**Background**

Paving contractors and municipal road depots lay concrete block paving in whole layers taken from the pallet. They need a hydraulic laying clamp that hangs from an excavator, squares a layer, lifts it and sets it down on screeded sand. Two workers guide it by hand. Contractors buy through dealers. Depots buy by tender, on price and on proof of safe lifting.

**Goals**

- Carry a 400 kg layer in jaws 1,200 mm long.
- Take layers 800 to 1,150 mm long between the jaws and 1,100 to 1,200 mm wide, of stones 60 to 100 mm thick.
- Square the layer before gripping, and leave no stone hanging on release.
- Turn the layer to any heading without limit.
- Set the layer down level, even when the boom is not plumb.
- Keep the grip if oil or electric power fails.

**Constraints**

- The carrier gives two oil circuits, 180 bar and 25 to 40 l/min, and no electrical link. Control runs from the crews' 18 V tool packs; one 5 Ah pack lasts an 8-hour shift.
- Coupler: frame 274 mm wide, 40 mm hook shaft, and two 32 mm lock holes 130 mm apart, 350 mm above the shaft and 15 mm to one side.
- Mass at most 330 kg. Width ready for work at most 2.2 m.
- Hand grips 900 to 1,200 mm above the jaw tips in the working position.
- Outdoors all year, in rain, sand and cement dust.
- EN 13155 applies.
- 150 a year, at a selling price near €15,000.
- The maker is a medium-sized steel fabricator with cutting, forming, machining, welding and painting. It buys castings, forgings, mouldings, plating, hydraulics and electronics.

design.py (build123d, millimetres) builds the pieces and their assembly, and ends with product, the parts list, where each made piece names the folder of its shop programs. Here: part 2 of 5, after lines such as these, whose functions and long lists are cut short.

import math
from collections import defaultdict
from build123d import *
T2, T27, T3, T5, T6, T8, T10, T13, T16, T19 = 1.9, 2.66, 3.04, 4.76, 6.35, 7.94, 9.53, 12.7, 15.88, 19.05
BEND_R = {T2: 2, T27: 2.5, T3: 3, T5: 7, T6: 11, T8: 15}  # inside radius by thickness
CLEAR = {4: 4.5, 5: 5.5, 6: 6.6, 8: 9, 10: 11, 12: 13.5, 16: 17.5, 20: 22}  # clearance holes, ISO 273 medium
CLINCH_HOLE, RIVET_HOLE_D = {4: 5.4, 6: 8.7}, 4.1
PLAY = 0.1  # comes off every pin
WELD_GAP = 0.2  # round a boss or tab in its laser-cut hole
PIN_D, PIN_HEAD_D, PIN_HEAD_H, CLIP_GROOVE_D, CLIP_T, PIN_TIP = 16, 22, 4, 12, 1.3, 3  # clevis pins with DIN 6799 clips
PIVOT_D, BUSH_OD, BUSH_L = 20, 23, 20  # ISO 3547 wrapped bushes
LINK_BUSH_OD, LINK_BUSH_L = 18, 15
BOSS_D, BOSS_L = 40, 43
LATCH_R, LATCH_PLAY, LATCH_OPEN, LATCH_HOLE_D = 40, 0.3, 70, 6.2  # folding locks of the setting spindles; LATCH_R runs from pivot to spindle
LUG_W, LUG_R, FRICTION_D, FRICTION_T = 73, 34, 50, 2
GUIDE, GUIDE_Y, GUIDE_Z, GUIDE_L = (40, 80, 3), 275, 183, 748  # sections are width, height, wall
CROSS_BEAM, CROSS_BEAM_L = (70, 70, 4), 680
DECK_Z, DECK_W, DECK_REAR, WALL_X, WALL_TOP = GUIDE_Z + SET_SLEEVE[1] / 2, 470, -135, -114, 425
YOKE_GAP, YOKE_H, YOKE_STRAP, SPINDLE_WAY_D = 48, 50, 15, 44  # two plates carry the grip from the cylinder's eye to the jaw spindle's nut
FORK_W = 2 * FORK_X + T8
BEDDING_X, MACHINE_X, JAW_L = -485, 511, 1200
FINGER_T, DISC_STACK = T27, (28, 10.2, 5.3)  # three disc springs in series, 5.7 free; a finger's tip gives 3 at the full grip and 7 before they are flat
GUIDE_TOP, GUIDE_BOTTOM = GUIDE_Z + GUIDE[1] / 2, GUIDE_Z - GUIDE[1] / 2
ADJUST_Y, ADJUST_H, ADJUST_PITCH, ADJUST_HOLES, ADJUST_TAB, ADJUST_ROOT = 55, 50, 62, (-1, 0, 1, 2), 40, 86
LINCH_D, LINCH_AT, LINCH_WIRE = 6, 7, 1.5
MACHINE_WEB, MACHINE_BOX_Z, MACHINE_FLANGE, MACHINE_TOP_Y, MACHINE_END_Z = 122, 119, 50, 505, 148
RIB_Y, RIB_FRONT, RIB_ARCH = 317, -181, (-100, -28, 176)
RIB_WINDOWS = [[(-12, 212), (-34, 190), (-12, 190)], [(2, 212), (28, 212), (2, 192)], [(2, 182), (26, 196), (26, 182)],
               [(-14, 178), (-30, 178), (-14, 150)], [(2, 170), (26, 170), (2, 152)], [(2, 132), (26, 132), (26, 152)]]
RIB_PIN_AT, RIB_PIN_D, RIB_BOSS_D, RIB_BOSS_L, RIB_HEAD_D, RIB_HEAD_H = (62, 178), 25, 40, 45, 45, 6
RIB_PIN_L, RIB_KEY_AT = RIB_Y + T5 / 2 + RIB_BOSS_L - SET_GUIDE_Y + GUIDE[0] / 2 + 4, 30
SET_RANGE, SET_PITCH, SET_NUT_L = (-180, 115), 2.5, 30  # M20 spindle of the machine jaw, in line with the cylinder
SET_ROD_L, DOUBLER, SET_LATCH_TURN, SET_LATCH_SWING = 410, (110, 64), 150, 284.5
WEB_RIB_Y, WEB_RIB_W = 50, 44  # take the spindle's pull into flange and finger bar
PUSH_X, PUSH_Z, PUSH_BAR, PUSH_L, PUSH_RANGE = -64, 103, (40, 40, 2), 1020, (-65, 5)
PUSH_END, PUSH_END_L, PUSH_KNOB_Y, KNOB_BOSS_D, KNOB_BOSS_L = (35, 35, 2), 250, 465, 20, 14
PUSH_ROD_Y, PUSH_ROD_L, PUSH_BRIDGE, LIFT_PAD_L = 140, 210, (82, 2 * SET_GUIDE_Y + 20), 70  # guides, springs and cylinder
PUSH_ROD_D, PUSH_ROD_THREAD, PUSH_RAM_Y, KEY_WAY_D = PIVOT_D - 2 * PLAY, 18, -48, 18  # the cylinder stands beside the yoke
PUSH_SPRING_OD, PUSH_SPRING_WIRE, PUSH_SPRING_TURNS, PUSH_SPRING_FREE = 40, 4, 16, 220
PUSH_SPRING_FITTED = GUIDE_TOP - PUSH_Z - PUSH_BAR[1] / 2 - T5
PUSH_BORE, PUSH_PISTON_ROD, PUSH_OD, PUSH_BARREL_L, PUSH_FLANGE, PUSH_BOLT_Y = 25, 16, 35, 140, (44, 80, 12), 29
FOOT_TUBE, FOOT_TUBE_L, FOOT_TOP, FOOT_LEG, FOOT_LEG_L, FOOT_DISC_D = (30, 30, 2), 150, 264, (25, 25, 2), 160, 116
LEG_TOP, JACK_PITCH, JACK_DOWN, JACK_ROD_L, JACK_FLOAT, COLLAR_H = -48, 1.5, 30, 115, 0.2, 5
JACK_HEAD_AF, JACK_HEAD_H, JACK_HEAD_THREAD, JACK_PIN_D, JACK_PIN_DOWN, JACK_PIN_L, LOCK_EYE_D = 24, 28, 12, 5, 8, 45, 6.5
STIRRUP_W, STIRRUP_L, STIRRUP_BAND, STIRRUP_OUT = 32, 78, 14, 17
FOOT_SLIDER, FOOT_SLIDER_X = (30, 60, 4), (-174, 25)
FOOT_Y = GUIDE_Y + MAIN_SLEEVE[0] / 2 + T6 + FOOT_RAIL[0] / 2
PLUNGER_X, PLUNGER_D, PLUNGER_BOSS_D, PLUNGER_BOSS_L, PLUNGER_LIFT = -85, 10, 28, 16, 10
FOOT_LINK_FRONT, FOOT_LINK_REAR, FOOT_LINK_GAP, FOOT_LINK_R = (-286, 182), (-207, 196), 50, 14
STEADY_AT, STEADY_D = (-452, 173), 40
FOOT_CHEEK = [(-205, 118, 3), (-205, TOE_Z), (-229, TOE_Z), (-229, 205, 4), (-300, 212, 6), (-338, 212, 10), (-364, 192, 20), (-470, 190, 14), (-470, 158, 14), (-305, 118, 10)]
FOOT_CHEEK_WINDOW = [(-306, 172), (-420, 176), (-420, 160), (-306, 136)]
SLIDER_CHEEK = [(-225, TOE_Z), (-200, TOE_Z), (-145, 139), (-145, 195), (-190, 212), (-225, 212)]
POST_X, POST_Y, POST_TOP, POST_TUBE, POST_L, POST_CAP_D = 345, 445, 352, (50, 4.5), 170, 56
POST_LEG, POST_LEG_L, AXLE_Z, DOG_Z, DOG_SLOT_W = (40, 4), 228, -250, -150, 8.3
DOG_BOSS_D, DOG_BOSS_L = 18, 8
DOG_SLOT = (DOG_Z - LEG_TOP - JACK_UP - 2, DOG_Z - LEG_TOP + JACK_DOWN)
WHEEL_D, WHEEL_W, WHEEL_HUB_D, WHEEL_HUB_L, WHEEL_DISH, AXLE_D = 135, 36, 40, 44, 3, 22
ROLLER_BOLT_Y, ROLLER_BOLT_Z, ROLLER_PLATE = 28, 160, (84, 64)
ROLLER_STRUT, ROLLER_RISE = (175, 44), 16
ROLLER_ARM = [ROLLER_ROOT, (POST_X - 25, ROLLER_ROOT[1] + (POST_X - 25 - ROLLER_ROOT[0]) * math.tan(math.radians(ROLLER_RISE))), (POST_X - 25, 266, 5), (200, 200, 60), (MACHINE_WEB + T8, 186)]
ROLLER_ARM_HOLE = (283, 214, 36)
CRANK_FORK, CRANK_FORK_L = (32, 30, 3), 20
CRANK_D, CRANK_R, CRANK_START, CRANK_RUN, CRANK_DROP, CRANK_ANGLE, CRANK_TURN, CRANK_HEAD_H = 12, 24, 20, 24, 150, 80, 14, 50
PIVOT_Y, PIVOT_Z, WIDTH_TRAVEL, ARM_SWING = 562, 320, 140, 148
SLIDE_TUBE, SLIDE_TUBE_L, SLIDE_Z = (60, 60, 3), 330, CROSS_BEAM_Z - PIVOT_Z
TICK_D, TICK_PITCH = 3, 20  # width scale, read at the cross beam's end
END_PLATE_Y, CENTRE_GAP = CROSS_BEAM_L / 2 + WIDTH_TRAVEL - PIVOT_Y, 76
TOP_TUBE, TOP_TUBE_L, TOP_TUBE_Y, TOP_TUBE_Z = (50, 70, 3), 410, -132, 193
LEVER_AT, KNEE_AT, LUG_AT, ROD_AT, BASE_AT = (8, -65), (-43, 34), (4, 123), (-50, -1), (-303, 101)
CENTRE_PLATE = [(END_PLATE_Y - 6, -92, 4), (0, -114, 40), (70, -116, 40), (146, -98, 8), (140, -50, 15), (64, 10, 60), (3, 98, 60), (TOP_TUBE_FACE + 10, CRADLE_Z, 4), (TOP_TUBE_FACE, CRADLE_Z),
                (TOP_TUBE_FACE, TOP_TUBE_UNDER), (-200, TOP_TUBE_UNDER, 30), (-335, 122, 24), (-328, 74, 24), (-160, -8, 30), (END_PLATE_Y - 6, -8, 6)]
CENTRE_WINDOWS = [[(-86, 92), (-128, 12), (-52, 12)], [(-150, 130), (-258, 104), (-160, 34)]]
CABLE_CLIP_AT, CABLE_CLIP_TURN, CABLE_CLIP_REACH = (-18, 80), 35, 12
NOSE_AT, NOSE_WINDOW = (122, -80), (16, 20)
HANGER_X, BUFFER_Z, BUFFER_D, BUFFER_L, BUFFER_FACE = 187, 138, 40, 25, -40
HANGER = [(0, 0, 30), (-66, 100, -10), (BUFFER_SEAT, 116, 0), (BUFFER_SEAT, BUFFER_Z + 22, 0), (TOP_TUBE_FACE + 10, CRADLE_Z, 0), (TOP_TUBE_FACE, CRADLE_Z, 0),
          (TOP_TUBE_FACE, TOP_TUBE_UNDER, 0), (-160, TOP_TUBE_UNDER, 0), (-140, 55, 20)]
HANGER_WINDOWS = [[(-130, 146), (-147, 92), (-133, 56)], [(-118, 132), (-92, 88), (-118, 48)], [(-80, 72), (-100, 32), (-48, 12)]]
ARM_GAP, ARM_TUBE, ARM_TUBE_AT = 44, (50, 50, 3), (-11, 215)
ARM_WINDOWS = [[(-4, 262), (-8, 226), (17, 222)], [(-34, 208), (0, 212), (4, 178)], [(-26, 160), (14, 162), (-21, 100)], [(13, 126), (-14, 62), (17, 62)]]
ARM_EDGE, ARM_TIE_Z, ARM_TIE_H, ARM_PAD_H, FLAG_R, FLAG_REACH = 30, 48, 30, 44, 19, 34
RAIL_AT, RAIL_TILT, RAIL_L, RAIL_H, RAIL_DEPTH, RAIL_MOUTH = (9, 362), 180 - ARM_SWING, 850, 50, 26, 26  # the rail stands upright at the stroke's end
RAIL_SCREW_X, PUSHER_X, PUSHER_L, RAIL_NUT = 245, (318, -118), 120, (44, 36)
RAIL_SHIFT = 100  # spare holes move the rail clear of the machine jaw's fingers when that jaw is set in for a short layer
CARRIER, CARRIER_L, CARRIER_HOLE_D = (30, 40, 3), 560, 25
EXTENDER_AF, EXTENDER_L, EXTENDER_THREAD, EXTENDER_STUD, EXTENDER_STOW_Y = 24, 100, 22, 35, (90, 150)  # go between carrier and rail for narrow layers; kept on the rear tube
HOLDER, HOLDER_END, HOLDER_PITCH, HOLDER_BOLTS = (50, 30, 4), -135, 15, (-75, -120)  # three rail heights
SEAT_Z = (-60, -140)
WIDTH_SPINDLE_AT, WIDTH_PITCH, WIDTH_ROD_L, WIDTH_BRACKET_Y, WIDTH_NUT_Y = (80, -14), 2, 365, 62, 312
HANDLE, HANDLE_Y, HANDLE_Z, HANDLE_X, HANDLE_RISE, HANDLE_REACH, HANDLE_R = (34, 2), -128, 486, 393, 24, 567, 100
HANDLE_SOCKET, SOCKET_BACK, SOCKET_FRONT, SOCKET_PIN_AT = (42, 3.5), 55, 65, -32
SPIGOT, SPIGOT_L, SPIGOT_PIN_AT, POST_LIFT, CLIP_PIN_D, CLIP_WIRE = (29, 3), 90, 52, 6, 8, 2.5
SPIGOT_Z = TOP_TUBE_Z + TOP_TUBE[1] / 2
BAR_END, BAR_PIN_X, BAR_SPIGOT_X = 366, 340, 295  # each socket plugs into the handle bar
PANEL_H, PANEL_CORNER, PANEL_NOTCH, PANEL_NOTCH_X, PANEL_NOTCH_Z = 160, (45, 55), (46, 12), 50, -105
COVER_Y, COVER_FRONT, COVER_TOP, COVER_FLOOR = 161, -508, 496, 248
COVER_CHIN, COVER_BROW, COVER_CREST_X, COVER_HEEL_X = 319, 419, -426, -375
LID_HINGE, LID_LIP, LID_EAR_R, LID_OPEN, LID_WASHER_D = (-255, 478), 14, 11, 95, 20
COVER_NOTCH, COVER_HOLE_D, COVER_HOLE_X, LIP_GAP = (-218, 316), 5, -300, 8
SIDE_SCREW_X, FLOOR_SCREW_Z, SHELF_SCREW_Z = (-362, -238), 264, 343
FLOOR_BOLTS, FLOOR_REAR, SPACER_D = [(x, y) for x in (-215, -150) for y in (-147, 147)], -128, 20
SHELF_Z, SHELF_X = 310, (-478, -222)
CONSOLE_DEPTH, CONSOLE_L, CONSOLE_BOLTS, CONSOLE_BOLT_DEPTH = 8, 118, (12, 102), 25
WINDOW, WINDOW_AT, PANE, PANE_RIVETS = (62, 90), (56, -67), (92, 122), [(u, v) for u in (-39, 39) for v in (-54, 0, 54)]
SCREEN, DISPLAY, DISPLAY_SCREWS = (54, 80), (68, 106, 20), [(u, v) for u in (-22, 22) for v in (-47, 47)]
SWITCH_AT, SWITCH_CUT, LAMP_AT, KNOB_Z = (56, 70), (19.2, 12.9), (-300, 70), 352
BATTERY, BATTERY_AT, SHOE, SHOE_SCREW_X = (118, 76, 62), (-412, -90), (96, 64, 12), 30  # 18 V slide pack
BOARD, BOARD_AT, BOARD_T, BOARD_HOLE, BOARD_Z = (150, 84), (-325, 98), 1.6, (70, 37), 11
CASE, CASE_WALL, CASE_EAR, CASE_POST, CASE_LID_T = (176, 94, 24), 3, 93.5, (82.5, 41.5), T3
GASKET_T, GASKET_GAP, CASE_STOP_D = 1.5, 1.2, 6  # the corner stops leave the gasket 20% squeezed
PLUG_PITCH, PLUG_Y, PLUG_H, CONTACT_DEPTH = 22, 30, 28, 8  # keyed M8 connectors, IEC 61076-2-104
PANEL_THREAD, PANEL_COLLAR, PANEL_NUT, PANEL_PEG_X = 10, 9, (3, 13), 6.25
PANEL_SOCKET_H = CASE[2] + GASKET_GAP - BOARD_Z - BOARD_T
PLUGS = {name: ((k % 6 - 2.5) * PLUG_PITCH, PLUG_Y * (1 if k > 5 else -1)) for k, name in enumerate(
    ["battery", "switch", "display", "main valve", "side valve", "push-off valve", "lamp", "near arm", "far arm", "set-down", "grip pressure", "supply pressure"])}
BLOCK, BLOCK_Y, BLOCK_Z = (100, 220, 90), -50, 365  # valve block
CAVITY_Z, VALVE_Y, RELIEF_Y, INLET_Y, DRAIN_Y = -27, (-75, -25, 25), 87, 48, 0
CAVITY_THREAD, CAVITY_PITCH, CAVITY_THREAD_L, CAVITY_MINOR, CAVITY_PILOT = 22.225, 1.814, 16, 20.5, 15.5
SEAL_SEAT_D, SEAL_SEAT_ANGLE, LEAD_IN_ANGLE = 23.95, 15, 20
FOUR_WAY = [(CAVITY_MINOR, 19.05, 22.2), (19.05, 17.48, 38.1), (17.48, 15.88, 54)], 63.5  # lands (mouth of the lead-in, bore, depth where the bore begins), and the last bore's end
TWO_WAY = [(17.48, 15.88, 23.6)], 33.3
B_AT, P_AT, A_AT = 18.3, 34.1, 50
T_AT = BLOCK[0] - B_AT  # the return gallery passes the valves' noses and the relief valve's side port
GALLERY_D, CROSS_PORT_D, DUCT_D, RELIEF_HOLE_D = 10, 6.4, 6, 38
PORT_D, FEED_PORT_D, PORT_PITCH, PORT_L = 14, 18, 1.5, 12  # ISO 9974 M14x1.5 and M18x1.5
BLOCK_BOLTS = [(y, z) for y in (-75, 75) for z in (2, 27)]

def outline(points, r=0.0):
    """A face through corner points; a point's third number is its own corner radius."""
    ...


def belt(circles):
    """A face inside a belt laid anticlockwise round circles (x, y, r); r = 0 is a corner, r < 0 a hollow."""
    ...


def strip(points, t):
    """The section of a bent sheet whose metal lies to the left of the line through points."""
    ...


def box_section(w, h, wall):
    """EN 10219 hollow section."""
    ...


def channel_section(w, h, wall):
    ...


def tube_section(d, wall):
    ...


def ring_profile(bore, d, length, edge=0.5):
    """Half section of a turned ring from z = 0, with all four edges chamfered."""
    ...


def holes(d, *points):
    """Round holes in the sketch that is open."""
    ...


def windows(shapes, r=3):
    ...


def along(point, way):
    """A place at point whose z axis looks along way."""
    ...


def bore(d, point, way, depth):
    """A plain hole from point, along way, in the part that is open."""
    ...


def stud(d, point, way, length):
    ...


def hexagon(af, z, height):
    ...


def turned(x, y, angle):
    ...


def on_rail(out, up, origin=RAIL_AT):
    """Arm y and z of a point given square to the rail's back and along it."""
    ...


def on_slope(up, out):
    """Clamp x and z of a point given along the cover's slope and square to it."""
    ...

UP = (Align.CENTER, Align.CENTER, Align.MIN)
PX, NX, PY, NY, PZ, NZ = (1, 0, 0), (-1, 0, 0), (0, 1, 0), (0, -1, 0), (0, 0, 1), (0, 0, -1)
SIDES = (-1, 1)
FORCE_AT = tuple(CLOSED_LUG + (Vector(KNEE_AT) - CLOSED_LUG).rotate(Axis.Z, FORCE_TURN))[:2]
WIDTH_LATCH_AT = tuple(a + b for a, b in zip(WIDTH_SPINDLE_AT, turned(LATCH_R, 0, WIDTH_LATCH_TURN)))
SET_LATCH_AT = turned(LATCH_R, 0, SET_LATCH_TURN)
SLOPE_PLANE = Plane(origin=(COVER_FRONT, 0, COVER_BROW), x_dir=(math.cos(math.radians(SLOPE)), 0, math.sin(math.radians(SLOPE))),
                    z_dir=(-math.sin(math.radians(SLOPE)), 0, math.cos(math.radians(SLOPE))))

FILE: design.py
def make_web_rib():
    back, bend = MACHINE_WEB - T5, BEND_R[T5]
    with BuildPart() as part:
        with BuildSketch(Plane.XZ):
            add(outline([(back - WEB_RIB_W, MACHINE_BOX_Z), (back, MACHINE_BOX_Z), (back, GUIDE_TOP - bend), (back - bend, GUIDE_TOP), (back - WEB_RIB_W, GUIDE_TOP)]))
        extrude(amount=T8 / 2, both=True)
    return part.part


def make_jaw_rib():
    back, (left, right, crown) = MACHINE_WEB - T5, RIB_ARCH
    with BuildPart() as part:
        with BuildSketch(Plane.XZ):
            add(outline([(RIB_FRONT, 140, 5), (left, 140, 5), (left, crown, 25), (right - 22, crown, 22), (right, 150, 40), (right, MACHINE_BOX_Z, 3), (back, MACHINE_BOX_Z),
                         (back, GUIDE_TOP - 7), (back - 7, GUIDE_TOP), (RIB_FRONT, GUIDE_TOP, 5)]))
            windows(RIB_WINDOWS, 2)
            holes(RIB_PIN_D + 0.5, RIB_PIN_AT)
        extrude(amount=T5 / 2, both=True)
    return part.part


def make_rib_boss():
    with BuildPart() as part:
        with BuildSketch(Plane.XZ):
            add(ring_profile(RIB_PIN_D, RIB_BOSS_D, RIB_BOSS_L))
        revolve(axis=Axis.Z)
        bore(CLEAR[8], (-RIB_BOSS_D, 0, RIB_KEY_AT), PX, 2 * RIB_BOSS_D)
    return part.part


def make_rib_pin():
    head, shank = RIB_HEAD_D / 2, (RIB_PIN_D - 3 * PLAY) / 2
    with BuildPart() as part:
        with BuildSketch(Plane.XZ):
            add(outline([(0, -RIB_HEAD_H), (head - 1, -RIB_HEAD_H), (head, 1 - RIB_HEAD_H), (head, 0), (shank, 0), (shank, RIB_PIN_L - 2), (shank - 1, RIB_PIN_L), (0, RIB_PIN_L)]))
        revolve(axis=Axis.Z)
        bore(CLEAR[8], (-RIB_PIN_D, 0, RIB_BOSS_L - RIB_KEY_AT), PX, 2 * RIB_PIN_D)
    return part.part


def make_spindle_doubler():
    with BuildPart() as part:
        with BuildSketch(Plane.YZ):
            RectangleRounded(*DOUBLER, 10)
            holes(20.5, (0, 0))
            holes(LATCH_HOLE_D, SET_LATCH_AT)
        extrude(amount=T10)
    return part.part


def spindle_latch(af):
    """A fork that swings down over a hexagon head. The origin is its pivot; the head lies on +x."""
    half, tip = af / 2, af / math.sqrt(3)
    inner, outer = LATCH_R - half - LATCH_PLAY, math.hypot(LATCH_R + half, tip / 2) + LATCH_PLAY
    with BuildPart() as part:
        with BuildSketch():
            add(outline([(-9, -9, 8), (outer + 9, -9, 3), (outer + 9, tip + 8, 10), (inner - 4, tip + 8, 10), (-9, 9, 8)]))
            with BuildSketch(mode=Mode.PRIVATE) as slot:
                add(tube_section(2 * outer, outer - inner))
                with Locations((0, tip)):
                    Rectangle(outer, 2 * tip, align=(Align.MIN, Align.MAX), mode=Mode.INTERSECT)
            add(slot.sketch, mode=Mode.SUBTRACT)
            holes(6.3, (0, 0))
        extrude(amount=T5)
    return part.part


def make_jaw_latch():
    return spindle_latch(HEX[20][0])


def make_width_latch():
    return spindle_latch(HEX[16][0])


# ---- Push-off
def make_push_off_bridge():
    with BuildPart() as part:
        with BuildSketch():
            RectangleRounded(*PUSH_BRIDGE, 10)
            holes(BOSS_D + WELD_GAP, (0, -PUSH_ROD_Y), (0, PUSH_ROD_Y))
            holes(PUSH_PISTON_ROD + 4, (0, PUSH_RAM_Y))
            holes(8, (0, PUSH_RAM_Y - PUSH_BOLT_Y), (0, PUSH_RAM_Y + PUSH_BOLT_Y))  # M8
        extrude(amount=T8)
    return part.part


def make_push_off_bar():
    half = PUSH_BAR[1] / 2
    with BuildPart() as part:
        extrude(Plane.XZ * box_section(*PUSH_BAR), PUSH_L / 2, both=True)
        for side in SIDES:
            bore(CLEAR[10], (0, side * PUSH_KNOB_Y, half), NZ, half)
        for y in (-PUSH_ROD_Y, PUSH_RAM_Y, PUSH_ROD_Y):
            bore(CLEAR[10], (0, y, half), NZ, half)
            bore(KEY_WAY_D, (0, y, -half), PZ, half)  # way in for the rod's screw
    return part.part


def make_lifting_pad():
    with BuildPart() as part:
        with BuildSketch():
            RectangleRounded(PUSH_BAR[0] - 6, LIFT_PAD_L, 4)
            holes(CLEAR[10], (0, 0))
        extrude(amount=T5)
    return part.part


def make_push_off_end():
    with BuildPart() as part:
        extrude(Plane.XZ * box_section(*PUSH_END), PUSH_END_L)
    return part.part


def make_push_off_rod():
    radius = PUSH_ROD_D / 2
    with BuildPart() as part:
        with BuildSketch(Plane.XZ):
            add(outline([(0, 0), (radius - 0.5, 0), (radius, 0.5), (radius, PUSH_ROD_L - 2), (radius - 1, PUSH_ROD_L), (0, PUSH_ROD_L)]))
        revolve(axis=Axis.Z)
        bore(8.5, (0, 0, 0), PZ, PUSH_ROD_THREAD + 4)
        bore(10, (0, 0, 0), PZ, PUSH_ROD_THREAD)  # M10
    return part.part


def make_push_off_spring():
    with BuildPart() as part:
        extrude(tube_section(PUSH_SPRING_OD, PUSH_SPRING_WIRE), PUSH_SPRING_FITTED)
    return part.part


def make_knob_boss():
    with BuildPart() as part:
        extrude(tube_section(KNOB_BOSS_D, (KNOB_BOSS_D - 10) / 2), KNOB_BOSS_L)  # M10
        chamfer(part.edges().filter_by(GeomType.CIRCLE).group_by(SortBy.RADIUS)[-1], 0.5)
    return part.part


# ---- Feet
def make_foot_tube():
    with BuildPart() as part:
        extrude(box_section(*FOOT_TUBE), -FOOT_TUBE_L)
    return part.part


def make_foot_cap():
    with BuildPart() as part:
        with BuildSketch():
            RectangleRounded(FOOT_TUBE[0] - 2, FOOT_TUBE[1] - 2, 3)
            holes(10.3, (0, 0))
        extrude(amount=T5)
    return part.part


def make_foot_leg():
    with BuildPart() as part:
        extrude(box_section(*FOOT_LEG), -FOOT_LEG_L)
    return part.part


def make_foot_nut():
    inside = FOOT_LEG[0] - 2 * FOOT_LEG[2] - WELD_GAP
    with BuildPart() as part:
        with BuildSketch():
            RectangleRounded(inside, inside, 2.5)
            holes(10, (0, 0))  # M10
        extrude(amount=-T13)
    return part.part


def make_foot_disc():
    with BuildPart() as part:
        with BuildSketch():
            Circle(FOOT_DISC_D / 2)
            holes(10, (0, 0))  # drain
        extrude(amount=-T6)
    return part.part


def hexagon_head(height):
    with BuildPart() as part:
        hexagon(JACK_HEAD_AF, 0, height)
        bore(8.5, (0, 0, 0), PZ, height)
        bore(10, (0, 0, 0), PZ, JACK_HEAD_THREAD + 2.5)  # M10
        bore(5, (0, 0, JACK_HEAD_THREAD / 2), PY, JACK_HEAD_AF)  # M5
        bore(JACK_PIN_D, (0, -JACK_HEAD_AF, height - JACK_PIN_DOWN), PY, 2 * JACK_HEAD_AF)
    return part.part


def make_spindle_head():
    return hexagon_head(JACK_HEAD_H)


def make_crank_head():
    return hexagon_head(CRANK_HEAD_H)


def make_lock_stirrup():
    half, back, band = STIRRUP_W / 2 + T3, STIRRUP_OUT + T3, STIRRUP_BAND - STIRRUP_L
    with BuildPart() as part:
        with BuildSketch():
            add(strip([(half, -20), (half, back), (-half, back), (-half, -20)], T3))
        extrude(amount=STIRRUP_L + 20, both=True)
        with BuildSketch(Plane.YZ):  # the cheeks hinge about x
            add(belt([(0, 0, 8), (-8, 4 - STIRRUP_L, 4), (back + 1, -STIRRUP_L, 0), (back + 1, band, 0), (9, band, 0)]))
            holes(LOCK_EYE_D, (0, 0))
        extrude(amount=half, both=True, mode=Mode.INTERSECT)
    return part.part


def make_foot_slider():
    start, end = FOOT_SLIDER_X
    with BuildPart() as part:
        extrude(Plane.YZ.offset(start) * box_section(*FOOT_SLIDER), end - start)
        bore(PLUNGER_D + 0.5, (PLUNGER_X, 0, 0), PY, FOOT_SLIDER[0])
    return part.part


def make_plunger_boss():
    with BuildPart() as part:
        extrude(tube_section(PLUNGER_BOSS_D, (PLUNGER_BOSS_D - 16) / 2), PLUNGER_BOSS_L)  # M16
        chamfer(part.edges().filter_by(GeomType.CIRCLE).group_by(SortBy.RADIUS)[-1], 0.5)
    return part.part


def make_foot_cheek():
    x, z = FOOT_LINK_FRONT
    with BuildPart() as part:
        with BuildSketch(Plane.XZ):
            add(outline(FOOT_CHEEK))
            windows([FOOT_CHEEK_WINDOW], 5)
            holes(8, (x, z), (x, z - FOOT_LINK_GAP))  # M8
            holes(CLEAR[16], STEADY_AT)
        extrude(amount=T8 / 2, both=True)
    return part.part


def make_slider_cheek():
    x, z = FOOT_LINK_REAR
    with BuildPart() as part:
        with BuildSketch(Plane.XZ):
            add(outline(SLIDER_CHEEK, 5))
            holes(8, (x, z), (x, z - FOOT_LINK_GAP))  # M8
        extrude(amount=T8 / 2, both=True)
    return part.part


def make_foot_link():
    with BuildPart() as part:
        with BuildSketch(Plane.XZ):
            add(belt([(*FOOT_LINK_FRONT, FOOT_LINK_R), (*FOOT_LINK_REAR, FOOT_LINK_R)]))
            holes(8.4, FOOT_LINK_FRONT, FOOT_LINK_REAR)
        extrude(amount=T8 / 2, both=True)
    return part.part


def make_steady_pad():
    with BuildPart() as part:
        extrude(tube_section(STEADY_D, (STEADY_D - 16) / 2), FOOT_Y + FOOT_TUBE[0] / 2 - GUIDE_Y - GUIDE[0] / 2 - 1)  # M16
        chamfer(part.edges().filter_by(GeomType.CIRCLE).group_by(SortBy.RADIUS)[-1], 2)
    return part.part


# ---- Rollers
def make_roller_plate():
    with BuildPart() as part:
        with BuildSketch(Plane.YZ):
            RectangleRounded(*ROLLER_PLATE, 8)
            holes(CLEAR[12], (-ROLLER_BOLT_Y, 0), (ROLLER_BOLT_Y, 0))
        extrude(amount=T8)
    return part.part


def make_roller_arm():
    with BuildPart() as part:
        with BuildSketch(Plane.XZ):
            add(outline(ROLLER_ARM))
            holes(ROLLER_ARM_HOLE[2], ROLLER_ARM_HOLE[:2])
        extrude(amount=T10 / 2, both=True)
    return part.part


def make_roller_strut():
    with BuildPart() as part:
        with BuildSketch():
            RectangleRounded(*ROLLER_STRUT, 8, align=(Align.MIN, Align.CENTER))
        extrude(amount=-T6)
    return part.part


def make_post_tube():
    with BuildPart() as part:
        extrude(tube_section(*POST_TUBE), -POST_L)
        bore(CLEAR[8], (0, 0, DOG_Z), PX, POST_TUBE[0])
    return part.part


def make_dog_boss():
    with BuildPart() as part:
        extrude(tube_section(DOG_BOSS_D, (DOG_BOSS_D - 8) / 2), DOG_BOSS_L)  # M8
        chamfer(part.edges().filter_by(GeomType.CIRCLE).group_by(SortBy.RADIUS)[-1], 0.5)
    return part.part


def make_post_cap():
    with BuildPart() as part:
        with BuildSketch():
            Circle(POST_CAP_D / 2)
            holes(10.3, (0, 0))
        extrude(amount=T5)
    return part.part


def make_post_leg():
    low, high = DOG_SLOT
    with BuildPart() as part:
        extrude(tube_section(*POST_LEG), -POST_LEG_L)
        with BuildSketch(Plane.YZ):
            with Locations((0, (low + high) / 2)):
                SlotCenterToCenter(high - low, DOG_SLOT_W, rotation=90)
        extrude(amount=POST_LEG[0], mode=Mode.SUBTRACT)
        bore(AXLE_D, (0, -POST_LEG[0], AXLE_Z - LEG_TOP), PY, 2 * POST_LEG[0])
    return part.part


def make_post_nut():
    with BuildPart() as part:
        with BuildSketch():
            Circle((POST_LEG[0] - 2 * POST_LEG[1] - WELD_GAP) / 2)
            holes(10, (0, 0))  # M10
        extrude(amount=-T13)
    return part.part


def make_wheel():
    hole, hub, rim, back = AXLE_D / 2, WHEEL_HUB_D / 2, WHEEL_D / 2, WHEEL_HUB_L - WHEEL_W - WHEEL_DISH
    with BuildPart() as part:
        with BuildSketch(Plane.XZ):
            add(outline([(hole, 0), (hub, 0), (hub, back), (rim - 3, back), (rim, back + 3), (rim, back + WHEEL_W - 3), (rim - 3, back + WHEEL_W),
                         (hub, back + WHEEL_W), (hub, WHEEL_HUB_L), (hole, WHEEL_HUB_L)]))
        revolve(axis=Axis.Z)
    return part.part


def make_axle_sleeve():
    with BuildPart() as part:
        with BuildSketch(Plane.XZ):
            add(ring_profile(16.5, AXLE_D - 3 * PLAY, POST_LEG[0] + WHEEL_HUB_L + 2, 0.3))
        revolve(axis=Axis.Z)
    return part.part


def make_crank_fork():
    with BuildPart() as part:
        extrude(channel_section(*CRANK_FORK), CRANK_FORK_L / 2, both=True)
        bore(LOCK_EYE_D, (-CRANK_FORK[0], CRANK_START, 0), PX, 2 * CRANK_FORK[0])
    return part.part


def make_crank():
    with BuildPart() as part:
        with BuildLine(Plane.YZ) as path:
            Line((CRANK_START, 0), (CRANK_START + CRANK_RUN, 0))
            JernArc((CRANK_START + CRANK_RUN, 0), (1, 0), CRANK_R, -CRANK_ANGLE)
            y, z = turned(0, CRANK_R, -CRANK_ANGLE)
            PolarLine((CRANK_START + CRANK_RUN + y, z - CRANK_R), CRANK_DROP, -CRANK_ANGLE)
        with BuildSketch(Plane.XZ.offset(-CRANK_START)):
            Circle(CRANK_D / 2)
        sweep(path=path.wire())
    return part.part


# ---- Side carriage
def make_slide_tube():
    with BuildPart() as part:
        extrude(Plane.XZ * box_section(*SLIDE_TUBE), SLIDE_TUBE_L)
        for y in range(TICK_PITCH, WIDTH_TRAVEL + 1, TICK_PITCH):
            bore(TICK_D, (0, -y, 0), PZ, SLIDE_TUBE[1])
    return part.part


def make_end_plate():
    with BuildPart() as part:
        with BuildSketch(Plane.XZ):
            Rectangle(CENTRE_GAP, CROSS_BEAM[1])
            holes(20, (0, 0))  # drain
        extrude(amount=-T8)
    return part.part


def make_centre_plate():  # no tie joins the two noses: the arm's lugs swing through there
    with BuildPart() as part:
        with BuildSketch(Plane.YZ):
            add(outline(CENTRE_PLATE))
            windows(CENTRE_WINDOWS, 4)
            with Locations(NOSE_AT):
                RectangleRounded(*NOSE_WINDOW, 3, mode=Mode.SUBTRACT)
            holes(PIVOT_D, LEVER_AT)
            holes(PIN_D, BASE_AT)
            holes(5, (LEVER_AT[0], LEVER_AT[1] + FLAG_REACH), CABLE_CLIP_AT)  # M5
            holes(12, ROD_AT)  # M12x1
        extrude(amount=T6 / 2, both=True)
    return part.part


def make_top_tube():
    with BuildPart() as part:
        extrude(Plane.YZ * box_section(*TOP_TUBE), TOP_TUBE_L / 2, both=True)
    return part.part


def make_hanger():
    with BuildPart() as part:
        with BuildSketch(Plane.YZ):
            add(belt(HANGER))
            windows(HANGER_WINDOWS)
            holes(BOSS_D + WELD_GAP, (0, 0))
        extrude(amount=T8 / 2, both=True)
    return part.part


def bush_housing(length):
    with BuildPart() as part:
        with BuildSketch(Plane.XZ):
            add(ring_profile(BUSH_OD, BOSS_D, length))
        revolve(axis=Axis.Z)
    return part.part


def make_pivot_boss():
    return bush_housing(BOSS_L)


def make_lever_hub():
    return bush_housing(CENTRE_GAP - 1)


def make_buffer_seat():
    with BuildPart() as part:
        with BuildSketch(Plane.XZ):
            RectangleRounded(BUFFER_D, BUFFER_D, 8)
            holes(8, (0, 0))  # M8
        extrude(amount=-T10)
    return part.part


def make_width_bracket():
    (x, z), face = WIDTH_SPINDLE_AT, CENTRE_GAP / 2 + T6
    with BuildPart() as part:
        with BuildSketch(Plane.XZ):
            add(belt([(x, z, 20), (*WIDTH_LATCH_AT, 12), (face, WIDTH_LATCH_AT[1] + 12, 0), (face, z - 45, 0)]))
            holes(16.3, (x, z))
            holes(LATCH_HOLE_D, WIDTH_LATCH_AT)
        extrude(amount=-T13)
    return part.part


def make_lever_plate():
    with BuildPart() as part:
        with BuildSketch(Plane.YZ):
            add(belt([(*LEVER_AT, 28), (LEVER_AT[0] + 25, LEVER_AT[1] + 75, -28), (*FORCE_AT, 16), (*KNEE_AT, 17), (*ROD_AT, 17)]))
            holes(BOSS_D + WELD_GAP, LEVER_AT)
            holes(PIN_D, KNEE_AT, FORCE_AT, ROD_AT)
        extrude(amount=T8 / 2, both=True)
    return part.part


def make_link():
    with BuildPart() as part:
        with BuildSketch(Plane.YZ):
            add(belt([(*KNEE_AT, 16), (*LUG_AT, 16)]))
            holes(LINK_BUSH_OD, KNEE_AT, LUG_AT)
        extrude(amount=T19 / 2, both=True)
    return part.part


def clevis_pin(grip):
    head, shank, groove, start = PIN_HEAD_D / 2, (PIN_D - PLAY) / 2, CLIP_GROOVE_D / 2, grip + 0.4
    end = start + 1.5 + PIN_TIP
    with BuildPart() as part:
        with BuildSketch(Plane.XZ):
            add(outline([(0, -PIN_HEAD_H), (head - 0.5, -PIN_HEAD_H), (head, 0.5 - PIN_HEAD_H), (head, 0), (shank, 0), (shank, start), (groove, start),
                         (groove, start + 1.5), (shank, start + 1.5), (shank, end - 1), (shank - 1, end), (0, end)]))
        revolve(axis=Axis.Z)
    return part.part


def make_fork_pin():
    return clevis_pin(FORK_W)


def make_base_pin():
    return clevis_pin(CENTRE_GAP + 2 * T6)


def make_ram_pin():
    return clevis_pin(YOKE_GAP + 2 * T8)


def make_setting_pin():
    head, shank, hole = PIN_HEAD_D / 2, (PIN_D - PLAY) / 2, 2 * ADJUST_Y + T8 + LINCH_AT
    with BuildPart() as part:
        with BuildSketch(Plane.XZ):
            add(outline([(0, -PIN_HEAD_H), (head - 0.5, -PIN_HEAD_H), (head, 0.5 - PIN_HEAD_H), (head, 0), (shank, 0), (shank, hole + 8), (shank - 2, hole + 12), (0, hole + 12)]))
        revolve(axis=Axis.Z)
        bore(LINCH_D + 0.5, (-PIN_D, 0, hole), PX, 2 * PIN_D)
    return part.part


def flag_pin(grip):
    radius, end = (PIVOT_D - PLAY) / 2, grip + 3
    with BuildPart() as part:
        with BuildSketch(Plane.XZ):
            add(outline([(0, -T5 - 3), (radius - 1, -T5 - 3), (radius, -T5 - 2), (radius, end - 2), (radius - 1, end), (0, end)]))
        revolve(axis=Axis.Z)
    return part.part


def make_arm_pin():
    return flag_pin(ARM_GAP + 2 * T5)


def make_lever_pin():
    return flag_pin(CENTRE_GAP + 2 * T6)


def make_pin_flag():
    with BuildPart() as part:
        with BuildSketch(Plane.YZ):
            add(belt([(0, 0, FLAG_R), (0, FLAG_REACH, 11)]))
            holes(PIVOT_D + WELD_GAP, (0, 0))
            holes(CLEAR[5], (0, FLAG_REACH))
        extrude(amount=T5 / 2, both=True)
    return part.part


# ---- Side arm and rail
def make_arm_plate():
    with BuildPart() as part:
        with BuildSketch(Plane.YZ):
            add(belt([(0, 0, 26), (ARM_EDGE - 20, 40, 20), (ARM_EDGE - 40, 205, 40), (*on_rail(T10 + 8, SEAT_Z[0] - 4), 0), (*on_rail(T10, SEAT_Z[0] - 4), 0),
                      (*on_rail(T10, SEAT_Z[1]), 0), (BUFFER_FACE - 6, 190, 0), (BUFFER_FACE + 40, 116, 40)]))
            windows(ARM_WINDOWS)
            holes(PIVOT_D, (0, 0))
            holes(5, (0, FLAG_REACH))  # M5
        extrude(amount=T5 / 2, both=True)
    return part.part


def make_arm_tube():
    with BuildPart() as part:
        extrude(Plane.YZ * box_section(*ARM_TUBE), HANGER_X - ARM_GAP / 2 - T5, both=True)
    return part.part


def make_arm_lug():
    half = ARM_TUBE[0] / 2
    with BuildPart() as part:
        with BuildSketch(Plane.YZ):
            add(belt([(*LUG_AT, 18), *[(*on_rail(out, up, ARM_TUBE_AT), 0) for out, up in ((half + 8, 10), (half, 10), (half, -half), (-10, -half), (-10, -half - 8))]]))
            holes(PIN_D, LUG_AT)
        extrude(amount=T8 / 2, both=True)
    return part.part


def make_arm_tie():
    with BuildPart() as part:
        with BuildSketch(Plane.XZ):
            RectangleRounded(ARM_GAP + 2 * T5, ARM_TIE_H, 2)
        extrude(amount=-T5)
    return part.part


def make_arm_pad():
    with BuildPart() as part:
        with BuildSketch(Plane.XZ):
            Rectangle(ARM_GAP, ARM_PAD_H)
        extrude(amount=-T5)
    return part.part


def make_arm_seat():
    with BuildPart() as part:
        with BuildSketch(Plane.XZ):
            with Locations((0, sum(SEAT_Z) / 2)):
                RectangleRounded(ARM_GAP + 2 * T5 + 10, SEAT_Z[0] - SEAT_Z[1], 4)
            holes(10, *[(0, z) for z in HOLDER_BOLTS])  # M10
        extrude(amount=-T10)
    return part.part


def make_rail_holder():
    wall = HOLDER[2]
    with BuildPart() as part:
        extrude(Plane.XY.offset(-CARRIER[1] / 2) * channel_section(*HOLDER), HOLDER_END + CARRIER[1] / 2)
        for z in HOLDER_BOLTS:
            for k in range(3):
                bore(CLEAR[10], (0, 0, z + k * HOLDER_PITCH), PY, wall)
    return part.part


def make_rail_carrier():
    with BuildPart() as part:
        extrude(Plane.YZ * box_section(*CARRIER), CARRIER_L / 2, both=True)
        for side in SIDES:
            bore(CLEAR[10], (side * RAIL_SCREW_X, 0, 0), PY, CARRIER[0])
            bore(CARRIER_HOLE_D, (side * RAIL_SCREW_X, 0, 0), NY, CARRIER[0])  # way in for the nut and its socket
    return part.part


def make_side_rail():
    half, lip = RAIL_H / 2, RAIL_MOUTH / 2
    with BuildPart() as part:
        with BuildSketch(Plane.YZ):
            add(strip([(RAIL_DEPTH, lip), (RAIL_DEPTH, half), (0, half), (0, -half), (RAIL_DEPTH, -half), (RAIL_DEPTH, -lip)], T27))
        extrude(amount=RAIL_L / 2, both=True)
        for side in SIDES:
            for shift in (-RAIL_SHIFT, 0, RAIL_SHIFT):
                bore(CLEAR[10], (side * RAIL_SCREW_X + shift, 0, 0), PY, T27)
    return part.part


def make_rail_nut():
    with BuildPart() as part:
        with BuildSketch(Plane.XZ):
            RectangleRounded(*RAIL_NUT, 4)
            holes(16, (0, 0))  # M16
        extrude(amount=T16)
    return part.part


def make_rail_extender():
    with BuildPart() as part:
        hexagon(EXTENDER_AF, 0, EXTENDER_L)
        for z, way in ((0, PZ), (EXTENDER_L, NZ)):
            bore(8.5, (0, 0, z), way, EXTENDER_THREAD + 4)
            bore(10, (0, 0, z), way, EXTENDER_THREAD)  # M10
    return part.part


# ---- Handles
def make_spigot():
    with BuildPart() as part:
        extrude(tube_section(*SPIGOT), SPIGOT_L)
        bore(CLIP_PIN_D + 0.5, (-SPIGOT[0], 0, SPIGOT_PIN_AT), PX, 2 * SPIGOT[0])
    return part.part


def make_handle_post():
    top = HANDLE_Z - SPIGOT_Z
    with BuildPart() as part:
        extrude(Plane.XY.offset(POST_LIFT) * tube_section(*HANDLE), top - POST_LIFT - 8)
        bore(HANDLE[0], (-HANDLE[0], 0, top), PX, 2 * HANDLE[0])  # notched for the cross tube
        bore(CLIP_PIN_D + 0.5, (-HANDLE[0], 0, SPIGOT_PIN_AT), PX, 2 * HANDLE[0])
    return part.part


def make_handle_bar():
    with BuildPart() as part:
        extrude(Plane.YZ * tube_section(*HANDLE), BAR_END, both=True)
        for side in SIDES:
            bore(CLIP_PIN_D + 0.5, (side * BAR_PIN_X, *turned(-HANDLE[0], 0, HANDLE_RISE)), (0, *turned(1, 0, HANDLE_RISE)), 2 * HANDLE[0])
    return part.part


def make_handle_socket():
    with BuildPart() as part:
        extrude(Plane.XZ.offset(SOCKET_BACK) * tube_section(*HANDLE_SOCKET), -SOCKET_BACK - SOCKET_FRONT)
        bore(CLIP_PIN_D + 0.5, (0, SOCKET_PIN_AT, -HANDLE_SOCKET[0]), PZ, 2 * HANDLE_SOCKET[0])
    return part.part


def make_socket_spigot():
    with BuildPart() as part:
        extrude(Plane.YZ.offset(BAR_SPIGOT_X) * tube_section(*SPIGOT), HANDLE_X - BAR_SPIGOT_X - 14)
        bore(HANDLE_SOCKET[0], (HANDLE_X, -HANDLE[0], 0), PY, 2 * HANDLE[0])  # notched for the socket
        bore(CLIP_PIN_D + 0.5, (BAR_PIN_X, -HANDLE[0], 0), PY, 2 * HANDLE[0])
    return part.part

def make_handle_panel():
    half, (across, down) = HANGER_X - HANDLE[0] / 2, PANEL_CORNER
    with BuildPart() as part:
        with BuildSketch(Plane.XZ):
            add(outline([(-half, -PANEL_H), (half, -PANEL_H), (half, -down), (half - across, 0), (across - half, 0), (-half, -down)], 4))
            with Locations((-PANEL_NOTCH_X, 0), (PANEL_NOTCH_X, 0)):
                RectangleRounded(PANEL_NOTCH[0], 2 * PANEL_NOTCH[1], 6, mode=Mode.SUBTRACT)
            with Locations((-half, PANEL_NOTCH_Z), (half, PANEL_NOTCH_Z)):
                RectangleRounded(2 * PANEL_NOTCH[1], PANEL_NOTCH[0], 6, mode=Mode.SUBTRACT)
        extrude(amount=T2 / 2, both=True)
    return part.part


def make_handle_loop():
    with BuildPart() as part:
        with BuildLine() as path:
            FilletPolyline((-HANDLE_X, -SOCKET_BACK), (-HANDLE_X, HANDLE_REACH), (HANDLE_X, HANDLE_REACH), (HANDLE_X, -SOCKET_BACK), radius=HANDLE_R)
        sweep(Pos(-HANDLE_X, -SOCKET_BACK) * Plane.XZ.location * tube_section(*HANDLE), path.wire())
        for side in SIDES:
            bore(CLIP_PIN_D + 0.5, (side * HANDLE_X, SOCKET_PIN_AT, -HANDLE[0]), PZ, 2 * HANDLE[0])
    return part.part


# ---- Cover
def make_cover_side():
    (hinge_x, hinge_z), (notch_x, notch_z) = LID_HINGE, COVER_NOTCH
    with BuildPart() as part:
        with BuildSketch(Plane.XZ):
            add(outline([(COVER_FRONT, COVER_CHIN, 3), (COVER_HEEL_X, COVER_FLOOR, 3), (WALL_X - 8, COVER_FLOOR, 3), (WALL_X - 8, notch_z, 3), (notch_x, notch_z, 3), (notch_x, WALL_TOP, 3),
                         (hinge_x + 16, WALL_TOP + 10, 5), (hinge_x + 16, COVER_TOP, 22), (COVER_CREST_X, COVER_TOP, 3), (COVER_FRONT, COVER_BROW, 3)]))
            holes(CLEAR[6], *[(x, z) for x in SIDE_SCREW_X for z in (FLOOR_SCREW_Z, SHELF_SCREW_Z)])
            holes(LATCH_HOLE_D, LID_HINGE)
            holes(COVER_HOLE_D, (COVER_HOLE_X, FLOOR_SCREW_Z))
            holes(CLEAR[10], *[on_slope(up, -CONSOLE_BOLT_DEPTH) for up in CONSOLE_BOLTS])
        extrude(amount=T3 / 2, both=True)
    return part.part


def tray_flanges(z, screw_z, end):
    """Two flanges bent up from a panel at height z, with holes for clinch nuts."""
    start, top = SIDE_SCREW_X[0] - 10, screw_z + 16
    extrude(Plane.YZ.offset(start) * strip([(-COVER_Y, top), (-COVER_Y, z), (COVER_Y, z), (COVER_Y, top)], T2), end - start, dir=PX)
    for x in SIDE_SCREW_X:
        bore(CLINCH_HOLE[6], (x, -COVER_Y, screw_z), PY, 2 * COVER_Y)


def make_cover_floor():
    with BuildPart() as part:
        with BuildSketch(Plane.XZ):
            add(strip([(COVER_FRONT + 3, COVER_CHIN - 2), (COVER_HEEL_X - 4, COVER_FLOOR), (FLOOR_REAR, COVER_FLOOR)], T2))
        extrude(amount=COVER_Y - T2 - BEND_R[T2] - 1, both=True)
        tray_flanges(COVER_FLOOR, FLOOR_SCREW_Z, FLOOR_REAR - 6)
        for x, y in FLOOR_BOLTS:
            bore(CLEAR[8], (x, y, COVER_FLOOR), PZ, T2)
    return part.part


def make_cover_shelf():
    start, end = SHELF_X
    with BuildPart() as part:
        with BuildSketch(Plane.XY.offset(SHELF_Z)):
            with Locations(((start + end) / 2, 0)):
                RectangleRounded(end - start, 2 * (COVER_Y - T2 - BEND_R[T2] - 1), 4)
        extrude(amount=T2)
        tray_flanges(SHELF_Z, SHELF_SCREW_Z, SIDE_SCREW_X[1] + 10)
        for side in SIDES:
            bore(CLEAR[4], (BATTERY_AT[0] + side * SHOE_SCREW_X, BATTERY_AT[1], SHELF_Z), PZ, T2)
            bore(CLINCH_HOLE[4], (BOARD_AT[0] + side * CASE_EAR, BOARD_AT[1], SHELF_Z), PZ, T2)
    return part.part


def make_console():
    depth = CONSOLE_DEPTH - CONSOLE_BOLT_DEPTH
    with BuildPart() as part:
        with BuildSketch(Plane.YZ.offset(-2)):
            add(strip([(COVER_Y, depth - 13), (COVER_Y, 0), (-COVER_Y, 0), (-COVER_Y, depth - 13)], T2))
        extrude(amount=CONSOLE_L)
        with BuildSketch():
            with Locations(WINDOW_AT):
                RectangleRounded(SCREEN[0] + 1, SCREEN[1] + 1, 2)
                with Locations(*DISPLAY_SCREWS):
                    Circle(CLEAR[4] / 2)
            with Locations(SWITCH_AT):
                Rectangle(*SWITCH_CUT)
        extrude(amount=-T2, mode=Mode.SUBTRACT)
        for x in CONSOLE_BOLTS:
            bore(CLEAR[10], (x, -COVER_Y, depth), PY, 2 * COVER_Y)
    return part.part


def make_lid():
    (hinge_x, hinge_z), half, start = LID_HINGE, COVER_Y + T3, COVER_CREST_X + 4
    lip = half + FRICTION_T
    with BuildPart() as part:
        with BuildSketch(Plane.XZ):
            add(strip([(COVER_FRONT, COVER_CHIN), (COVER_FRONT, COVER_BROW), (COVER_CREST_X, COVER_TOP), (hinge_x, COVER_TOP)], T2))
        extrude(amount=half, both=True)
        with BuildSketch(Plane.YZ.offset(start)):  # lips down both sides of the top
            add(strip([(-lip, hinge_z - 20), (-lip, COVER_TOP), (lip, COVER_TOP), (lip, hinge_z - 20)], T2))
        extrude(amount=hinge_x + LID_EAR_R - start)
        with BuildSketch(Plane.XZ):  # each lip ends in an ear for the hinge screw
            add(outline([(start, COVER_TOP - LID_LIP), (hinge_x - 45, COVER_TOP - LID_LIP), (hinge_x - 18, hinge_z - LID_EAR_R, 8), (hinge_x + LID_EAR_R, hinge_z - LID_EAR_R, LID_EAR_R - 1),
                         (hinge_x + LID_EAR_R, hinge_z + 6, 5), (hinge_x, COVER_TOP - 5), (hinge_x, COVER_TOP + 5), (hinge_x + 20, COVER_TOP + 5), (hinge_x + 20, hinge_z - 25), (start, hinge_z - 25)]))
            with Locations(LID_HINGE):
                Circle(3.1)
        extrude(amount=lip + T2, both=True, mode=Mode.SUBTRACT)
        lips = strip([(-lip, -LID_LIP), (-lip, 0), (lip, 0), (lip, -LID_LIP)], T2)  # and down the slope and the front
        slope_l = math.dist((COVER_FRONT, COVER_BROW), (COVER_CREST_X, COVER_TOP))
        extrude(SLOPE_PLANE.location * Plane.YZ.offset(LIP_GAP).location * lips, slope_l - 2 * LIP_GAP)
        extrude(Plane(origin=(COVER_FRONT, 0, COVER_CHIN), x_dir=PY, z_dir=PZ) * lips, COVER_BROW - COVER_CHIN - LIP_GAP)
        with BuildSketch(SLOPE_PLANE):
            with Locations(WINDOW_AT):
                RectangleRounded(*WINDOW, 3)
                with Locations(*PANE_RIVETS):
                    Circle(RIVET_HOLE_D / 2)
        extrude(amount=T2, mode=Mode.SUBTRACT)
        bore(CLEAR[6], (COVER_FRONT, 0, KNOB_Z), NX, T2)
        bore(16.3, (*LAMP_AT, COVER_TOP), PZ, T2)
    return part.part


def make_window_pane():
    with BuildPart() as part:
        with BuildSketch():
            RectangleRounded(*PANE, 5)
            holes(RIVET_HOLE_D, *PANE_RIVETS)
        extrude(amount=-2)
    return part.part


def make_floor_spacer():
    with BuildPart() as part:
        with BuildSketch(Plane.XZ):
            add(ring_profile(CLEAR[8], SPACER_D, COVER_FLOOR - DECK_Z - T5))
        revolve(axis=Axis.Z)
    return part.part


def case_hollow():
    with BuildSketch(mode=Mode.PRIVATE) as hollow:
        RectangleRounded(CASE[0] - 2 * CASE_WALL, CASE[1] - 2 * CASE_WALL, 3)
        with GridLocations(2 * CASE_POST[0] + 2, 2 * CASE_POST[1] + 2, 2, 2):
            RectangleRounded(13, 13, 4, mode=Mode.SUBTRACT)
    return hollow.sketch


def make_controller_case():
    length, width, height = CASE
    with BuildPart() as part:
        with BuildSketch():
            RectangleRounded(length, width, 6)
        extrude(amount=height)
        with BuildSketch():
            SlotCenterToCenter(2 * CASE_EAR, 12)
            holes(CLEAR[4], (-CASE_EAR, 0), (CASE_EAR, 0))
        extrude(amount=CASE_WALL)
        extrude(Plane.XY.offset(CASE_WALL) * case_hollow(), height, mode=Mode.SUBTRACT)
        for x in SIDES:
            for y in SIDES:
                stud(7, (x * BOARD_HOLE[0], y * BOARD_HOLE[1], CASE_WALL), PZ, BOARD_Z - CASE_WALL)
                bore(2.3, (x * BOARD_HOLE[0], y * BOARD_HOLE[1], BOARD_Z), NZ, 9)
                stud(CASE_STOP_D, (x * CASE_POST[0], y * CASE_POST[1], height), PZ, GASKET_GAP)
                bore(2.3, (x * CASE_POST[0], y * CASE_POST[1], height + GASKET_GAP), NZ, 11)
    return part.part


def make_case_gasket():
    with BuildPart() as part:
        with BuildSketch():
            RectangleRounded(*CASE[:2], 6)
            add(case_hollow(), mode=Mode.SUBTRACT)
            holes(CASE_STOP_D + 0.5, *[(x * CASE_POST[0], y * CASE_POST[1]) for x in SIDES for y in SIDES])
        extrude(amount=GASKET_T)
    return part.part


def make_controller_lid():
    with BuildPart() as part:
        with BuildSketch():
            RectangleRounded(*CASE[:2], 6)
            holes(PANEL_THREAD + 0.4, *PLUGS.values())
            holes(3.4, *[(x * CASE_POST[0], y * CASE_POST[1]) for x in SIDES for y in SIDES])
        extrude(amount=CASE_LID_T)
    return part.part


def make_control_board():
    with BuildPart() as part:
        with BuildSketch():
            RectangleRounded(*BOARD, 3)
            holes(3.2, *[(x * BOARD_HOLE[0], y * BOARD_HOLE[1]) for x in SIDES for y in SIDES])
            holes(3, *[(x + side * PANEL_PEG_X, y) for x, y in PLUGS.values() for side in SIDES])  # the sockets' shell pins
        extrude(amount=BOARD_T)
    return part.part


# The valve block: x runs in from the valve face. Ports are mouth, way in, diameter and depth of the drilling, and thread.
WORK_PORTS = [*[(x, y) for y in VALVE_Y[:2] for x in (B_AT, A_AT)], (B_AT, VALVE_Y[2]), (T_AT, DRAIN_Y)]
GAUGE_PORT, FEED_PORTS, DUCT_DEPTH = (P_AT, RELIEF_Y), [(P_AT, INLET_Y), (T_AT, INLET_Y)], BLOCK[2] / 2 - CAVITY_Z - 2
TOP_PORTS = [*[((x, y, BLOCK[2] / 2), NZ, DUCT_D, DUCT_DEPTH, PORT_D) for x, y in (*WORK_PORTS, GAUGE_PORT)],
             *[((x, y, BLOCK[2] / 2), NZ, GALLERY_D, DUCT_DEPTH, FEED_PORT_D) for x, y in FEED_PORTS]]
P_STEP_Y = INLET_Y - 6  # the pressure gallery narrows before it crosses the valves
GALLERIES = [*[((T_AT, side * BLOCK[1] / 2, CAVITY_Z), (0, -side, 0), GALLERY_D, BLOCK[1] / 2 + 2, PORT_D) for side in SIDES],
             ((P_AT, BLOCK[1] / 2, CAVITY_Z), NY, GALLERY_D, BLOCK[1] / 2 - P_STEP_Y, PORT_D),
             ((P_AT, -BLOCK[1] / 2, CAVITY_Z), PY, CROSS_PORT_D, BLOCK[1] / 2 + VALVE_Y[1], PORT_D),
             ((P_AT, P_STEP_Y, CAVITY_Z), NY, CROSS_PORT_D, P_STEP_Y - VALVE_Y[1], None)]
BLOCK_THREAD_L, BLOCK_HOLE_L, PILOT_POINT = 14, 19, 2.8


def lead_in_length(mouth, d):
    return (mouth - d) / 2 / math.tan(math.radians(LEAD_IN_ANGLE))


def cavity(lands, end, pilot):
    """The room for a cartridge, from z = 0 upward: seal seat, thread, a lead-in and a bore for each land, and the pilot hole."""
    seat = (SEAL_SEAT_D - CAVITY_THREAD) / 2 / math.tan(math.radians(SEAL_SEAT_ANGLE))
    points = [(0, 0), (SEAL_SEAT_D, 0), (CAVITY_THREAD, seat), (CAVITY_THREAD, CAVITY_THREAD_L), (CAVITY_MINOR, CAVITY_THREAD_L)]
    for mouth, d, depth in lands:
        start = depth - lead_in_length(mouth, d)
        points += [(points[-1][0], start)] * (points[-1][0] != mouth) + [(mouth, start), (d, depth)]
    points += [(points[-1][0], end), (CAVITY_PILOT, end), (CAVITY_PILOT, pilot), (0, pilot + PILOT_POINT)]
    with BuildPart(mode=Mode.PRIVATE) as room:
        with BuildSketch(Plane.XZ):
            add(outline([(d / 2, z) for d, z in points]))
        revolve(axis=Axis.Z)
    return room.part


def make_valve_block():
    four_way, two_way = cavity(*FOUR_WAY, T_AT + 2), cavity(*TWO_WAY, BLOCK[0] - P_AT + 2)
    with BuildPart() as part:
        Box(*BLOCK, align=(Align.MIN, Align.CENTER, Align.CENTER))
        for y in VALVE_Y:
            add(along((0, y, CAVITY_Z), PX) * four_way, mode=Mode.SUBTRACT)
        add(along((BLOCK[0], RELIEF_Y, CAVITY_Z), NX) * two_way, mode=Mode.SUBTRACT)
        for mouth, way, d, depth, thread in TOP_PORTS + GALLERIES:
            bore(d, mouth, way, depth)
            if thread:
                bore(thread - PORT_PITCH, mouth, way, PORT_L + 3)
                bore(thread, mouth, way, PORT_L)
        with Locations(along((P_AT, P_STEP_Y, CAVITY_Z), NY)):
            Cone(GALLERY_D / 2, 0, 0.3 * GALLERY_D, align=UP, mode=Mode.SUBTRACT)
        for y, z in BLOCK_BOLTS:
            bore(6.8, (BLOCK[0], y, z), NX, BLOCK_HOLE_L)
            bore(8, (BLOCK[0], y, z), NX, BLOCK_THREAD_L)  # M8
    return part.part


# ---- Standard parts
HEX = {5: (8, 3.5), 6: (10, 4), 8: (13, 5.3), 10: (16, 6.4), 12: (18, 7.5), 16: (24, 10), 20: (30, 12.5)}  # across flats, height of head
NUT_H = {6: 5.2, 8: 6.8, 10: 8.4, 12: 10.8, 16: 14.8, 20: 18}
LOCKNUT_H = {6: 7, 8: 9.2, 10: 11.4, 12: 14.4, 16: 19.6, 20: 24}
LOCK_WASHER = (10.7, 16.6, 2.5)
WASHER = {16: (17, 30, 3), 20: (21, 37, 3)}
SET_NUT_X = MACHINE_X + MACHINE_WEB - T5 - JACK_FLOAT - LOCKNUT_H[20] + SET_RANGE[0] - SET_NUT_L  # the spindle's thrust nut stops on it


def make_bolt(d, length):
    with BuildPart() as part:
        hexagon(HEX[d][0], 0, HEX[d][1])
        stud(d, (0, 0, 0), NZ, length)
    return part.part


def make_screw(d, length, head_d, head_h, socket):
    with BuildPart() as part:
        stud(head_d, (0, 0, 0), PZ, head_h)
        fillet(part.edges().sort_by(Axis.Z)[-1], head_h * (0.1 if head_h >= d else 0.8))
        stud(d, (0, 0, 0), NZ, length)
        with BuildSketch(Plane.XY.offset(head_h)):
            RegularPolygon(socket / 2, 6, major_radius=False)
        extrude(amount=-head_h / 2, mode=Mode.SUBTRACT)
    return part.part


def make_nut(d, height, af=None):
    with BuildPart() as part:
        hexagon(af or HEX[d][0], 0, height)
        bore(d, (0, 0, 0), PZ, height)
    return part.part


def make_locknut(d):
    with BuildPart() as part:
        hexagon(HEX[d][0], 0, NUT_H[d])
        stud(0.94 * HEX[d][0], (0, 0, 0), PZ, LOCKNUT_H[d])
        bore(d, (0, 0, 0), PZ, LOCKNUT_H[d])
    return part.part


def make_ring(hole, d, height):
    with BuildPart() as part:
        extrude(tube_section(d, (d - hole) / 2), height)
    return part.part


def make_rod(d, length, way=NZ):
    with BuildPart() as part:
        stud(d, (0, 0, 0), way, length)
    return part.part


def make_disc_springs():
    outer, hole, height = DISC_STACK[0] / 2, DISC_STACK[1] / 2, DISC_STACK[2]
    with BuildPart() as part:
        with BuildSketch(Plane.XZ):
            add(outline([(hole, 0), (outer, 0), (outer, height / 4), (outer - 2, height / 3), (outer, height / 2), (outer, height), (hole, height)]))
        revolve(axis=Axis.Z)
    return part.part


def make_clip():
    with BuildPart() as part:
        with BuildSketch():
            add(tube_section(23, (23 - CLIP_GROOVE_D) / 2))
            Rectangle(23, CLIP_GROOVE_D - 1.6, align=(Align.MIN, Align.CENTER), mode=Mode.SUBTRACT)
        extrude(amount=CLIP_T)
    return part.part


def make_clinch_nut(d, body_d, height):
    with BuildPart() as part:
        stud(body_d, (0, 0, 0), PZ, height)
        stud(CLINCH_HOLE[d], (0, 0, 0), NZ, 0.9)
        bore(d, (0, 0, -1), PZ, height + 1)
    return part.part


def make_rivet(grip):
    with BuildPart() as part:
        stud(7, (0, 0, 0), PZ, 2.4)
        stud(7, (0, 0, -grip), NZ, 2.4)
        fillet([part.edges().sort_by(Axis.Z)[k] for k in (0, -1)], 2.2)
        stud(4, (0, 0, 0), NZ, grip)
    return part.part


def make_panel_socket():
    """It stands on the board, and its collar passes through the lid."""
    with BuildPart() as part:
        stud(15, (0, 0, 0), PZ, PANEL_SOCKET_H - 3)
        hexagon(PANEL_NUT[1], PANEL_SOCKET_H - 3, 3)
        stud(PANEL_THREAD, (0, 0, PANEL_SOCKET_H), PZ, PANEL_COLLAR)
        bore(8, (0, 0, PANEL_SOCKET_H + PANEL_COLLAR), NZ, CONTACT_DEPTH)
    return part.part


def make_lead_plug():
    with BuildPart() as part:
        stud(8, (0, 0, 0), NZ, 6)
        stud(10, (0, 0, 0), PZ, 9)
        stud(9, (0, 0, 9), PZ, PLUG_H - 9)
        bore(WIRE_D + PLAY, (0, 0, PLUG_H), NZ, PLUG_H + 6)  # the lead runs through to the socket's contacts
    return part.part


def make_clip_pin(d, pin_d, wire):
    """The pin of a tube clip or linch pin, across a round of that diameter."""
    reach = d / 2 + 5
    with BuildPart() as part:
        stud(pin_d, (0, 0, -reach - 4), PZ, 2 * reach)
        stud(pin_d + 5, (0, 0, d / 2), PZ, 9)
        for side in SIDES:
            bore(wire, (-7, 0, side * reach), PX, 14)
    return part.part


def make_clip_bail(d, wire):
    reach = d / 2 + 5
    with BuildPart() as part:
        with BuildLine(Plane.XZ) as path:
            FilletPolyline((-7, reach), (d / 2 + 3, reach), (d / 2 + 3, -reach), (-7, -reach), radius=d / 2 - 4)
        with BuildSketch(Plane.YZ.offset(-7)):
            with Locations((0, reach)):
                Circle(wire / 2)
        sweep(path=path.wire())
        stud(wire + 1, (-7, 0, reach), NX, 1)  # upset, so that the bail stays in the pin's head
    return part.part
